**Kick-off: three-pole plug-in contact unit for the 60 A tap-off box**

Factories hang our tap-off boxes on overhead busway and move them as machines move. The box needs a contact unit whose clips grip the duct's three bars and feed the box's switch. We need 5,000 a year.

**Fixed by neighbours** (datum: inner face of the box wall, midway between the two mounting holes; up and down run along the duct)
- Two M5 screws, 50.8 mm apart. The earthed wall is flat to 16 mm below them. A window 160 mm wide runs from there to 70 mm below.
- Bars: 3.2 x 22 mm, round-edged, upright, 50.8 mm apart. Their near edges lie 25 to 31 mm in front of the wall. Free depth in front is 60 mm.
- Switch: three M6 terminals, 50.8 mm apart. The middle one is 44.9 mm above the datum and 20.3 mm left, seen from the duct. Each takes a lug whose front face lies 72 mm behind the wall.
- Box sides are 100 mm either side of the datum; its top is 75 mm above.

**Targets**
- 600 V, 60 Hz, 60 A continuous; 10 kA fault behind the box's fuses; 2,200 V test for one minute.
- Between poles: 50.8 mm over surfaces, 20 mm through air. To earthed metal: 25.4 mm and 12.7 mm.
- Bar to terminal: 0.3 milliohm at most, warm.
- One fitter pushes it on with 150 N or less. If the bars are dry, nothing may take a set.
- Whatever holds the poles apart must not burn or char.
- 700 g at most.
- Works cost under $18.

**Use**
Indoors, dusty, 40 °C. The box's clamps carry the weight. The box is moved perhaps twenty times in its life, always with its switch open. The unit must come out whole with hand tools.

**Our works**
We make switchgear fittings. Two people assemble at a bench with hand tools, and there is no money for automatic assembly.

# The design

**Where the bars, wall and switch put the metal**

Three things are fixed: bars in front, an earthed wall in the middle, switch terminals behind. I need an insulator on the wall, three contacts through the window and three conductors back to the switch. The switch is always open when the box moves, so I need no arc parts.

The insulator is one block behind the wall, ending below the wall's edge. The simplest conductor lies flat on the block's back and carries its jaw straight off the end. That puts the jaw 17 mm further back, so its throat stands only 27 mm in front of the wall. The bars begin at 25 to 31 mm, so it would barely touch them. Lengthening the leaves by 17 mm would make them much softer. Instead the strap climbs the block's lower edge, 2 mm clear of it, and ends in a tongue level with the front face. The throat then stands 44 mm out and overlaps the bar by 13 to 19 mm. The tips reach 51 mm, inside the 60 mm allowed. The tongue's bend passes 14 mm from the window edge.

At the other end the strap turns back and then up to the switch. I turn the whole leg 23 degrees about the upper foot screw. With the terminal hole 52 mm from that screw, this gives 52 sin 23 = 20.3 mm sideways and 52 cos 23 = 47.9 mm up, which meets the switch with plain bends.

**Gripping a bar without tiring the copper**

The jaw is a copper U, 17.5 mm wide and 1.5 mm thick. Copper alone is tempting. Each leaf, bending from the clamped root, has a stiffness of about 12 N/mm. For 38 N a side it would bend 3.2 mm, and the inside of the root bend would see 38 x 46.7 / 6.56 x 1.18 = 319 MPa. Hard-rolled copper yields at 250. Beryllium copper could do it in one piece, but that strip costs several times as much, against an $18 ceiling. So plain copper carries the current and a U of 1.2 mm spring steel behind it supplies most of the force.

The steel leaf has a stiffness of about 10 N/mm and is bent 2 degrees further than it sits. On the bar that is 2.7 mm of bending and 28 N. The copper is formed 0.8 degrees wider than it sits, so it bends only 0.8 mm and adds 10 N. Together they give 38 N a side. Off the bar the steel closes the leaves until they meet.

With the leaves shut, the flared mouth is about 6.1 mm wide, so it gathers a 3.2 mm bar up to 1.4 mm off centre. I reserve 1 mm of that for the scatter of a fired block. At 1 mm off, the copper sees about 185 MPa, still below yield.

**The push**

Sliding friction with grease is 3 x 2 x 38 x 0.27 = 62 N. Wedging the leaves apart adds to it; I estimate 85 to 115 N in all. For a dry bar I take 60 N on each jaw. The strap is 12.7 x 2 mm and a nut plate backs its foot up to the bend, leaving a 16 mm lever: 60 x 16 / 8.47 = 113 MPa. Plain M4 nuts would leave about 21.5 mm and 152 MPa. Stress is somewhat higher inside the bend, but the strap yields only above 100 N.

The same push levers the block off the wall about its top edge. Three jaws at 60 N give 180 x 56 / 12 = 840 N, or 420 N on each M5 screw. Those screws sit near the middle of the wall's bearing face.

The strap must also conduct. Its 160 mm path in copper has 0.0172 x 160 / 25.4 = 0.11 milliohm cold. Brass has about 3.6 times that and would break the 0.3 limit by itself.

**Keeping 600 V apart**

A glass-polyester moulding would hold closer sizes, but it is organic and the brief forbids charring. I choose steatite, pressed and fired.

Neighbouring feet are 38.1 mm apart over a flat back, short of 50.8. A plain rib 8 mm high between them adds 9.6 mm, which is still short. So each barrier is a pair of ribs with a 6 mm groove. The groove is 8 mm deep over most of the back and 3.5 mm where it wraps the lower edge. That edge is the shortest way: 38.1 + 9.6 + 7 = 54.7 mm before the edges are rounded, and about 51.8 after.

The alternative is a flat slab with grooves sunk in it. At 17 mm thick it parts the poles, but leaves the earthed mounting screw heads at most 14 + 6 = 20 mm over the surface from a foot. Thickened to 25 mm to sink them deeper, it gains about 90 g and breaks the 700 g limit, so I raise ribs on a 17 mm block.

The mounting screws sit in 12 mm pockets in the barriers, which keeps their earthed heads about 29 mm over the surface from live copper. The pole screws enter from the front, so their live heads face the earthed wall and its window. They sit in counterbores 10.5 mm deep, under 4.8 mm of poured soft polyurethane that stops 0.6 mm below the face, so the block still seats flat.

**Making 15,000 of each pole piece**

The block is pressed through its thickness, so the ribs taper, the edges are rounded and nothing undercuts. Fired holes wander and cannot carry fine threads. The pole screws therefore have 5 mm holes, and cheeks 13 mm apart locate each foot.

The straps come from a progressive die in one thickness, with 2 mm inside bend radii. Jaw and spring are formed from strip on a multi-slide. The spring is formed annealed, then hardened, and phosphated because plating could embrittle it. Nut plates are cropped from strip of their own width, drilled and tapped. Straps and jaws are silvered for their joints.

I buy the M4 screws, the M3 clinch studs and nuts, and the washers. A conical washer under every screw head and nut follows up settling. A soft copper washer beds each M4 stack on the ceramic.

**At the bench**

1. Clinch two studs into each tongue.
2. Spring the steel U over the copper U, slide the tongue in, drop the studs through both roots and tighten the nuts from behind. At 0.7 N m two M3 nuts clamp the joint with about 2.3 kN.
3. Lay each pole between its cheeks, add the nut plate and drive two screws from the front to 1.2 N m.
4. Pour the six seals with the front face up.
5. Test at high voltage, then grease the jaws.

**Check against the brief**

- Bars, wall and switch: met. Overlap is 13 to 19 mm and the tips reach 51 mm. The outer strap reaches 80 mm from the middle, 20 mm short of the box side.
- Between poles: 25.8 mm in air, met. Over the surface 51.8 mm, or about 51 with firing scatter. That scatter is a guess and leaves almost nothing to spare, so this isn't shown yet: the groove must be deepened where it is only 3.5 mm, and rib height and edge radii need inspection.
- To earthed metal: bare live parts keep about 14 mm in air and 27 mm over the surface, against 12.7 and 25.4, met. The pole screws' heads lie only 5.4 mm from the wall and rely on their seals, so for them it is still open. The 2,200 V test cannot prove these, because 5.4 mm of bare air would pass it too. Every seal must be looked over for voids and gaps, and before release samples must be heat-cycled and cut open to check their bond to the steatite.
- Resistance: estimated 0.2 milliohm warm, to be tested.
- 60 A heating, 10 kA fault and 2,200 V: to be tested. In a fault the terminal bolt braces the leg by friction, so it must be tight.
- Push: estimated 85 to 115 N greased, to be tested. Dry, at 60 N a jaw, it is 180 N, over the limit, so grease belongs to every refit.
- No set on dry bars: met at 60 N a jaw, with 113 MPa in the strap, about 146 inside its bend and 185 in a jaw 1 mm off centre, against 250.
- Burning: the steatite meets it. The seals are organic, but they do not hold the poles apart.
- Mass: 635 g, met.
- Removal: three terminal bolts and two screws, met.
- Cost: not costed. Parts, tooling and bench time must be added up against the $18 before release. Plain copper with a steel spring, and nut plates without offcuts, serve it.

The weakest point is centring. With a jaw 1 mm off its bar, I work out about 16 N on the slack side and 60 N on the other. Resistance must be measured in that state too, and again after twenty refits, which wear the silver.

design.py (build123d, millimetres) builds the pieces and their assembly, and ends with product, the parts list, where each made piece names the folder of its shop programs. Its other words: joins: how the copies of a body hold; followers: pushed along until they touch; order: each copy with the way it comes from, and how far; show: about six seconds of the product at work; stands: false if it is held, hung or bolted down; mounted: what a wall, door or bench holds; part_of: the larger machine; in_place: wound, tied or threaded where it sits; limbs: a latch, tab or flap that bends as part of its piece; carries: the load of its use; yearly: how many are made in a year; spec: the ratings, loads, sizes and flows of such a product; tools: tool points with their payload.

FILE: design.py
"""Three-pole stab assembly of a plug-in busway tap-off box, 600 V 60 A.

The block's own axes: x from its top edge down to the jaws, y along it, z out of its front face, the way the jaws point.
"""
from math import atan2, cos, degrees, radians, sin, tan

from build123d import *


PITCH = 50.8
POLES = (-PITCH, 0, PITCH)
BARRIERS = (-PITCH / 2, PITCH / 2)

# Block
BLOCK_L, BLOCK_W, BLOCK_T, EDGE_R, FRONT_R = 146, 44, 17, 1.5, 4
RIB_H, RIB_ROOT, RIB_TOP = 8, 23.5, 15  # across a pair of ribs and their groove
GROOVE_W, GROOVE_D = 6, 3.5
GROOVE_STEP_X = 7  # from here the groove is as deep as the ribs are high, for 2 in of creepage between poles
PANEL_X, PANEL_W, PANEL_L, PANEL_D, PANEL_R = 28, 6, 20, 0.8, 0.8
MOUNT_X, MOUNT_D = 16, 6  # two M5 screws draw the front face flat on to the wall of the box
WALL_X = 32  # that wall bears down to here, where its window for the jaws begins, 14 from live metal
POCKET_D, POCKET_FLOOR = 12, 11  # sinks the earthed M5 head and its ISO 7089 washer 1 in of creepage from the poles
SCREW_X = (19, 35)
BORE_D, SEAL_SINK = 12, 0.6
BORE_DEPTH, SCREW_HOLE = 10.5, 5
CHEEK_X, CHEEK_L, CHEEK_W, CHEEK_H, CHEEK_R = 32, 20, 4, 3, 1  # two cheeks hold each foot on its pitch and square
CHEEK_PLAY = 0.3

# Strap and jaw are hard-rolled C11000, yield 250 MPa
TEMPER = "R290"

# Strap
STRAP_W, STRAP_T, STRAP_R, CORNER_R = 12.7, 2, 2, 1
SKEW = 23  # leg and terminal are turned by this about the upper screw, alike on all poles
LEG_OFFSET, LEG_H = 12, 55  # upper screw to the leg's outer face; seat to the terminal's face
TERMINAL_L, TERMINAL_EDGE = 48, 8
TERMINAL_HOLE = 6.4  # the hole of a lug M6; bolted to the box's switch, the terminal braces the leg against fault forces
RISER_GAP = 2  # the foot climbs the block's lower edge to its tongue at this distance
FOOT_HOLE = 4.3

# Nut plate: it takes both screws, and backs the foot up to its bend against the push on the jaw
PLATE_W, PLATE_T, PLATE_EDGE = 12, 4, 5.5

# Jaw
JAW_X, JAW_W, JAW_T = 60, 17.5, 1.5
JAW_ROOT_R, JAW_WALL = 2.5, 2.2
KNEE_R, JAW_TAPER = 20, 13
THROAT_R = 6  # a long bend, which eases the leaves apart
THROAT_GAP = 0.4  # off the bar, the spring shuts this until the leaves just meet
FLARE, FLARE_L = 35, 3
JAW_RELAX = 0.8  # degrees that each leaf is formed wider than it sits, which halves its stress on the bar
BAR_T = 3.2  # the duct's round-edged 1/8 in bus bar, gripped with about 38 N a side
STUD_X, STUD_HOLE = (-4.25, 4.25), 3.2  # from the jaw's middle; two studs clamp jaw and spring square on the tongue

# Backing spring
SPRING_T, SPRING_ROOT_R = 1.2, 4.8
SPRING_TAPER, SPRING_LEAF = 14.2, 35.5
SPRING_PRELOAD = 2  # degrees that each leaf is bent further than it sits

# Fasteners. A conical washer is (bore, outside, thickness, height as tightened).
SCREW_D, SCREW_PITCH, SCREW_L = 4, 0.7, 16  # ISO 7045 M4, tightened to 1.2 N m
HEAD_D, HEAD_H, HEAD_RIM, HEAD_TOP = 8, 3.1, 1.4, 4.9
WASHER_D, WASHER_BORE, WASHER_T = 9, 4.3, 0.8  # DIN 125 A M4, of soft copper that beds on the ceramic
SCREW_CONE = (4.3, 9, 1, 1.2)  # DIN 6796 M4
STUD_D, STUD_L = 3, 10  # self-clinching M3, its head flush in the tongue
STUD_CONE = (3.2, 7, 0.6, 0.7)  # DIN 6796 M3
NUT_AF, NUT_H = 5.5, 2.4  # ISO 4032 M3, tightened to 0.7 N m
HEAD_Z, NUT_Z = WASHER_T + SCREW_CONE[-1], SPRING_T + STUD_CONE[-1]

# Bent strip is a list of runs: (straight length, then degrees of bend to the left, inside radius).
# The strap, both ways from the upper screw: to the jaw, and to the terminal.
BEND_OUT = STRAP_R + STRAP_T
RISER_X = BLOCK_W + RISER_GAP
FOOT_L = RISER_X - STRAP_R - SCREW_X[0]
FOOT_SCREWS = [(x - SCREW_X[0], 0) for x in SCREW_X]
FOOT_RUNS = [
    (FOOT_L, 90, STRAP_R),
    (BLOCK_T - STRAP_R - BEND_OUT, -90, STRAP_R),
    (JAW_X + JAW_W / 2 - RISER_X - BEND_OUT, 0, 0),
]
LEG_RUNS = [
    (LEG_OFFSET - BEND_OUT, -90, STRAP_R),
    (LEG_H - BEND_OUT - STRAP_R, 90, STRAP_R),
    (TERMINAL_L - STRAP_R, 0, 0),
]

# One leaf of the jaw, from the middle of its root. The strap's tongue lies on the flat of the root.
TAPER = radians(JAW_TAPER)
ROOT_FLAT = STRAP_W + 0.3  # the tongue stays off the root's bends
JAW_INSIDE = ROOT_FLAT / 2 + JAW_ROOT_R
JAW_CURVES = KNEE_R + THROAT_R + JAW_T
JAW_LEAF = (JAW_INSIDE - JAW_CURVES * (1 - cos(TAPER)) - THROAT_GAP / 2) / sin(TAPER)
JAW_RUNS = [
    (ROOT_FLAT / 2, 90, JAW_ROOT_R),
    (JAW_WALL, JAW_TAPER, KNEE_R),
    (JAW_LEAF, -JAW_TAPER - FLARE, THROAT_R),
    (FLARE_L, 0, 0),
]
KNEE_Z = JAW_T + JAW_ROOT_R + JAW_WALL
THROAT_Z = KNEE_Z + JAW_CURVES * sin(TAPER) + JAW_LEAF * cos(TAPER)
OPENING = round(degrees(atan2((BAR_T - THROAT_GAP) / 2, THROAT_Z - KNEE_Z)), 1)  # of each leaf, on the bar

# One leaf of the spring. It stands clear of the jaw at the root and bears on it with its tip, next to the throat.
LEAN = radians(SPRING_TAPER)
TIP_RISE = KNEE_R * sin(LEAN) + SPRING_LEAF * cos(LEAN)
TIP_Y = JAW_INSIDE - KNEE_R + (KNEE_R + JAW_T) / cos(TAPER) - TIP_RISE * tan(TAPER)
SPRING_INSIDE = TIP_Y + SPRING_LEAF * sin(LEAN) + KNEE_R * (1 - cos(LEAN))
SPRING_RUNS = [
    (SPRING_INSIDE - SPRING_ROOT_R, 90, SPRING_ROOT_R),
    (KNEE_Z - SPRING_ROOT_R, SPRING_TAPER, KNEE_R),
    (SPRING_LEAF, 0, 0),
]

STANDING = (Align.CENTER, Align.CENTER, Align.MIN)
HANGING = (Align.CENTER, Align.CENTER, Align.MAX)


def strip_section(runs, t, floor):
    """Side view of a bent strip that starts along +x with its underside at y = floor."""
    with BuildSketch(mode=Mode.PRIVATE) as section:
        with BuildLine():
            at, way = (0, floor + t / 2), (1, 0)
            for straight, angle, radius in runs:
                edge = PolarLine(at, straight, direction=way)
                if angle:
                    edge = JernArc(edge @ 1, edge % 1, radius + t / 2, angle)
                at, way = edge @ 1, edge % 1
        trace(line_width=t)
    return section.sketch


def make_block():
    """Origin: the middle of the front face's top edge."""
    corner = (Align.MIN, Align.MAX)
    with BuildPart() as block:
        Box(BLOCK_W, BLOCK_L, BLOCK_T, align=(Align.MIN, Align.CENTER, Align.MAX))
        for y in BARRIERS:
            # A barrier crosses the back and wraps round the lower edge; its groove parts it into two ribs.
            for across, rise in ((-RIB_ROOT, 0), (-RIB_TOP, RIB_H), (RIB_TOP, RIB_H), (RIB_ROOT, 0)):
                with BuildSketch(Plane.XZ.offset(across / 2 - y)):
                    Rectangle(BLOCK_W + rise, BLOCK_T + rise, align=corner)
            loft(ruled=True)
            with BuildSketch(Plane.XZ.offset(-y)):
                Rectangle(BLOCK_W + RIB_H, BLOCK_T + RIB_H, align=corner)
                with Locations((GROOVE_D, 0)):
                    Rectangle(BLOCK_W + RIB_H - 2 * GROOVE_D, BLOCK_T + RIB_H - GROOVE_D, align=corner, mode=Mode.SUBTRACT)
                with Locations((GROOVE_STEP_X, -BLOCK_T)):
                    Rectangle(BLOCK_W, RIB_H, align=corner)
            extrude(amount=GROOVE_W / 2, both=True, mode=Mode.SUBTRACT)
        fillet(block.edges(), EDGE_R)
        with BuildSketch(Plane.XZ):  # the front face's top edge is rounder than the others
            Rectangle(FRONT_R, FRONT_R, align=corner)
            with Locations((FRONT_R, -FRONT_R)):
                Circle(FRONT_R, mode=Mode.SUBTRACT)
        extrude(amount=BLOCK_L, both=True, mode=Mode.SUBTRACT)
        with Locations(*[(CHEEK_X, y, -BLOCK_T) for y in POLES]):
            with GridLocations(0, STRAP_W + CHEEK_PLAY + CHEEK_W, 1, 2):
                Box(CHEEK_L, CHEEK_W, CHEEK_H, align=HANGING)
        fillet(block.edges(Select.LAST).filter_by(lambda edge: edge.center().Z < -BLOCK_T - CHEEK_R), CHEEK_R)
        with Locations(*[(x, y) for x in SCREW_X for y in POLES]):
            CounterBoreHole(SCREW_HOLE / 2, BORE_D / 2, BORE_DEPTH)
        with Locations(*[(MOUNT_X, y, -POCKET_FLOOR) for y in BARRIERS]):
            Hole(MOUNT_D / 2)
            Cylinder(POCKET_D / 2, BLOCK_T, align=HANGING, mode=Mode.SUBTRACT)
        with BuildSketch():
            with Locations(*[(PANEL_X, y) for y in BARRIERS]):
                RectangleRounded(PANEL_W, PANEL_L, PANEL_R)
        extrude(amount=-PANEL_D, mode=Mode.SUBTRACT)
    return block.part


def make_strap():
    """Tongue, foot, leg and terminal in one strip. Origin: on the block's seat, at the upper screw."""
    to_leg = (0, 0, 180 + SKEW)
    with BuildPart() as strap:
        for plane, runs in ((Plane.XZ, FOOT_RUNS), (Plane.XZ.rotated(to_leg), LEG_RUNS)):
            with BuildSketch(plane):
                add(strip_section(runs, STRAP_T, -STRAP_T))
            extrude(amount=STRAP_W / 2, both=True)
        Cylinder(STRAP_W / 2, STRAP_T, align=HANGING)
        corners = strap.edges().filter_by(Axis.Z).sort_by(Axis.X)
        fillet(corners[:2] + corners[-2:], CORNER_R)
        with Locations(*FOOT_SCREWS):
            Hole(FOOT_HOLE / 2)
        with Locations(*[(JAW_X + x - SCREW_X[0], 0) for x in STUD_X]):
            Hole(STUD_D / 2)
        with Locations(Rot(*to_leg) * Pos(LEG_OFFSET + TERMINAL_L - TERMINAL_EDGE, 0)):
            Hole(TERMINAL_HOLE / 2)
    return strap.part


def make_nut_plate():
    """Origin: on the face that bears on the foot, at the upper screw."""
    with BuildPart() as plate:
        with Locations((-PLATE_EDGE, 0)):
            Box(PLATE_EDGE + FOOT_L, PLATE_W, PLATE_T, align=(Align.MIN, Align.CENTER, Align.MAX))
        with Locations(*FOOT_SCREWS):
            Hole(SCREW_D / 2)
    return plate.part


def clip(runs, t, floor):
    """A U of strip with two like leaves, and holes for the studs in its root."""
    with BuildPart() as u:
        with BuildSketch(Plane.YZ):
            add(strip_section(runs, t, floor))
        extrude(amount=JAW_W / 2, both=True)
        mirror(about=Plane.XZ)
        with Locations(*[(x, 0) for x in STUD_X]):
            Hole(STUD_HOLE / 2, depth=t)
    return u.part


def make_jaw():
    """Its throat is silvered and greased. Origin: the middle of the root's underside."""
    return clip(JAW_RUNS, JAW_T, 0)


def make_spring():
    """Origin: that of the jaw which it holds."""
    return clip(SPRING_RUNS, SPRING_T, -SPRING_T)


def make_seal():
    """Fills the counterbore round the washers and over the live screw head. Origin: the counterbore's floor."""
    with BuildPart() as seal:
        Cylinder(BORE_D / 2, BORE_DEPTH - SEAL_SINK, align=STANDING)
        Cylinder(WASHER_D / 2, HEAD_Z, align=STANDING, mode=Mode.SUBTRACT)
        with Locations((0, 0, HEAD_Z)):
            add(make_screw(), mode=Mode.SUBTRACT)
    return seal.part


def make_stud():
    with BuildPart() as stud:
        Cylinder(STUD_D / 2, STUD_L, align=STANDING)
    return stud.part


def make_nut():
    with BuildPart() as nut:
        with BuildSketch():
            RegularPolygon(NUT_AF / 2, 6, major_radius=False, rotation=30)
        extrude(amount=NUT_H)
        Hole(STUD_D / 2)
    return nut.part


def make_screw():
    with BuildPart() as screw:
        Cylinder(SCREW_D / 2, SCREW_L, align=HANGING)
        Cylinder(HEAD_D / 2, HEAD_RIM, align=STANDING)
        with Locations((0, 0, HEAD_RIM)):
            Cone(HEAD_D / 2, HEAD_TOP / 2, HEAD_H - HEAD_RIM, align=STANDING)
    return screw.part


def make_washer():
    with BuildPart() as washer:
        Cylinder(WASHER_D / 2, WASHER_T, align=STANDING)
        Hole(WASHER_BORE / 2)
    return washer.part


def make_conical_washer(bore, outside, t, height):
    with BuildPart() as washer:
        with BuildSketch(Plane.XZ):
            Polygon((outside / 2, 0), (outside / 2, t), (bore / 2, height), (bore / 2, height - t), align=None)
        revolve(axis=Axis.Z)
    return washer.part


TILT = 49.1
FRONT = Vector(0, 0, 1).rotate(Axis.Y, TILT)
DOWN = Vector(1, 0, 0).rotate(Axis.Y, TILT)
POSE = Pos(0, 0, STUD_L * FRONT.Z - (JAW_X + STUD_X[1] + STUD_D / 2) * DOWN.Z) * Rot(0, TILT, 0)
STRAP_AT = [POSE * Pos(SCREW_X[0], y, -BLOCK_T) for y in POLES]
JAW_AT = [POSE * Pos(JAW_X, y, -STRAP_T - JAW_T) for y in POLES]
STUD_AT = [at * Pos(x, 0) * Rot(180, 0, 0) for at in JAW_AT for x in STUD_X]  # on the jaw's underside, looking backward
BORE_AT = [POSE * Pos(x, y, -BORE_DEPTH) for y in POLES for x in SCREW_X]

if __name__ == "__main__":
    strap, plate, jaw, spring = make_strap(), make_nut_plate(), make_jaw(), make_spring()
    stud, stud_cone, nut = make_stud(), make_conical_washer(*STUD_CONE), make_nut()
    washer, screw_cone, screw, seal = make_washer(), make_conical_washer(*SCREW_CONE), make_screw(), make_seal()
    assembly = Compound(children=[
        POSE * make_block(),  # Block-1
        *[at * strap for at in STRAP_AT],  # Strap
        *[at * Pos(0, 0, -STRAP_T) * plate for at in STRAP_AT],  # Nut plate
        *[at * jaw for at in JAW_AT],  # Jaw
        *[at * spring for at in JAW_AT],  # Backing spring
        *[at * Pos(0, 0, -JAW_T - STRAP_T) * stud for at in STUD_AT],  # Stud
        *[at * Pos(0, 0, SPRING_T) * stud_cone for at in STUD_AT],  # Conical washer M3
        *[at * Pos(0, 0, NUT_Z) * nut for at in STUD_AT],  # Nut
        *[at * washer for at in BORE_AT],  # Washer
        *[at * Pos(0, 0, WASHER_T) * screw_cone for at in BORE_AT],  # Conical washer M4
        *[at * Pos(0, 0, HEAD_Z) * screw for at in BORE_AT],  # Screw
        *[at * seal for at in BORE_AT],  # Seal
    ])

THREE, SIX = range(1, 4), range(1, 7)
PAIR = {n: (2 * n - 1, 2 * n) for n in THREE}  # the studs of a pole
LEAVES = [(n, side, way) for n in THREE for side, way in (("near", -1), ("far", 1))]
SILVERED = "#5a5038 silver"  # silver plate, which darkens in the air and still conducts
SPRING_WASHER = {"material": "spring steel", "finish": "zinc steel"}  # plated mechanically, which does not embrittle


def limbs(name, piece, root_y, reach):
    return [{
        "name": f"{name} {n} {side}", "of": f"{piece}-{n}", "range": [0, reach],
        "box": [[-JAW_W, min(0, way * JAW_W), KNEE_Z], [JAW_W, max(0, way * JAW_W), 2 * THROAT_Z]],
        "at": list((JAW_AT[n - 1] * Pos(0, way * root_y, KNEE_Z)).position), "axis": list(DOWN * -way),
    } for n, side, way in LEAVES]


product = {
    "name": "Three-pole busway plug stab assembly",
    "yearly": 5000,
    "part_of": "busway plug-in tap-off box",
    "stands": False,
    "mounted": ["Block-1"],
    "pieces": {
        "Block": {"folder": "block", "material": "ceramic steatite", "finish": "#80847a ceramic"},
        "Strap": {"folder": "strap", "material": "copper ETP", "temper": TEMPER, "finish": SILVERED},
        "Nut plate": {"folder": "nut_plate", "material": "mild steel S235", "finish": "zinc steel", "threads": [
            {"male": False, "d": SCREW_D, "pitch": SCREW_PITCH, "from": [x, y, 0], "to": [x, y, -PLATE_T]} for x, y in FOOT_SCREWS]},
        "Jaw": {"folder": "jaw", "material": "copper ETP", "temper": TEMPER, "finish": SILVERED},
        # C75 strip, bought annealed and hardened after forming
        "Backing spring": {"folder": "spring", "material": "spring steel", "finish": "#54483c steel"},
        "Seal": {"folder": "seal", "material": "cast polyurethane", "finish": "#654a48 plastic"},  # a soft potting grade
        "Stud": {"bought": "STUD M3x10", "finish": "#55554a zinc steel"},
        "Conical washer M3": {"bought": "conical spring washer DIN 6796 M3, 3.2 x 7 x 0.6, free height 0.85", **SPRING_WASHER, "grams": 0.14},
        "Nut": {"bought": "ISO4032 M3"},
        "Screw": {"bought": "ISO7045 M4x16"},
        "Conical washer M4": {"bought": "conical spring washer DIN 6796 M4, 4.3 x 9 x 1, free height 1.3", **SPRING_WASHER, "grams": 0.38},
        "Washer": {"bought": "plain washer DIN 125 A M4, 4.3 x 9 x 0.8, soft copper", "material": "copper", "finish": "copper", "grams": 0.35},
    },
    "joins": [
        *[[f"Stud-{k}", f"Strap-{n}", "press"] for n in THREE for k in PAIR[n]],  # clinched
        *[[f"Seal-{n}", "Block-1", "glue"] for n in SIX],
    ],
    "limbs": limbs("leaf", "Jaw", JAW_INSIDE + JAW_T / 2, OPENING) + limbs("spring", "Backing spring", SPRING_INSIDE + SPRING_T / 2, OPENING + 0.2),
    "followers": [{"joint": f"spring {n} {side}", "between": [f"spring {n} {side}", f"leaf {n} {side}"], "toward": -1} for n, side, _ in LEAVES],
    "show": [{"move": {f"leaf {n} {side}": angle for n, side, _ in LEAVES}, "seconds": 1.5} for angle in (OPENING, 0, OPENING, 0)],
    "carries": [{"on": [f"Jaw-{n}"], "newtons": 60, "way": list(-FRONT)} for n in THREE],  # the push on to a dry bar; greased it is 35 N
    "order": [
        *[{"group": f"strap {n}", "steps": [
            {"put": [f"Strap-{n}"]},
            {"put": [f"Stud-{k}" for k in PAIR[n]], "from": list(FRONT), "travel": 15},
        ]} for n in THREE],
        *[{"group": f"pole {n}", "steps": [
            {"put": [f"Jaw-{n}"]},
            {"put": [f"Backing spring-{n}"], "from": list(DOWN), "travel": 30},  # held spread as it slides on
            {"put": [f"@strap {n}"], "path": [list(FRONT * 9), list(-DOWN * 30)]},
            *[{"put": [f"{name}-{k}" for k in PAIR[n]], "from": list(-FRONT), "travel": 15} for name in ("Conical washer M3", "Nut")],
        ]} for n in THREE],
        {"put": ["Block-1"]},
        *[{"put": [f"@pole {n}"], "from": list(-FRONT), "travel": 80} for n in THREE],
        {"put": [f"Nut plate-{n}" for n in THREE], "from": list(-FRONT), "travel": 30},
        *[{"put": [f"{name}-{n}" for n in SIX], "from": list(FRONT), "travel": 30} for name in ("Washer", "Conical washer M4", "Screw")],
        {"put": [f"Seal-{n}" for n in SIX], "in_place": "poured"},
    ],
    "spec": {
        "volts": 600, "amps": 60, "hz": 60, "watts_lost": 2.3, "grams": 635,
        "ka": 10,  # prospective, with the box's current-limiting fuses in the circuit
        "grease": "electrical contact grease on the flares and throat of each jaw, after the last test and at each refitting",
        "mates": [
            *[[f"Strap-{n}", "lug M6"] for n in THREE],
            *[[f"Jaw-{n}", f"bus bar {BAR_T} thick"] for n in THREE],
            ["Block-1", f"holes {PITCH}"],
            ["Block-1", f"flat wall, ending {WALL_X - MOUNT_X} below the holes at a window 12.7 or more from live metal"],
        ],
        "swap": {"pull": list(-FRONT), "grip": "Block-1", "live": False, "tools": True},
    },
}
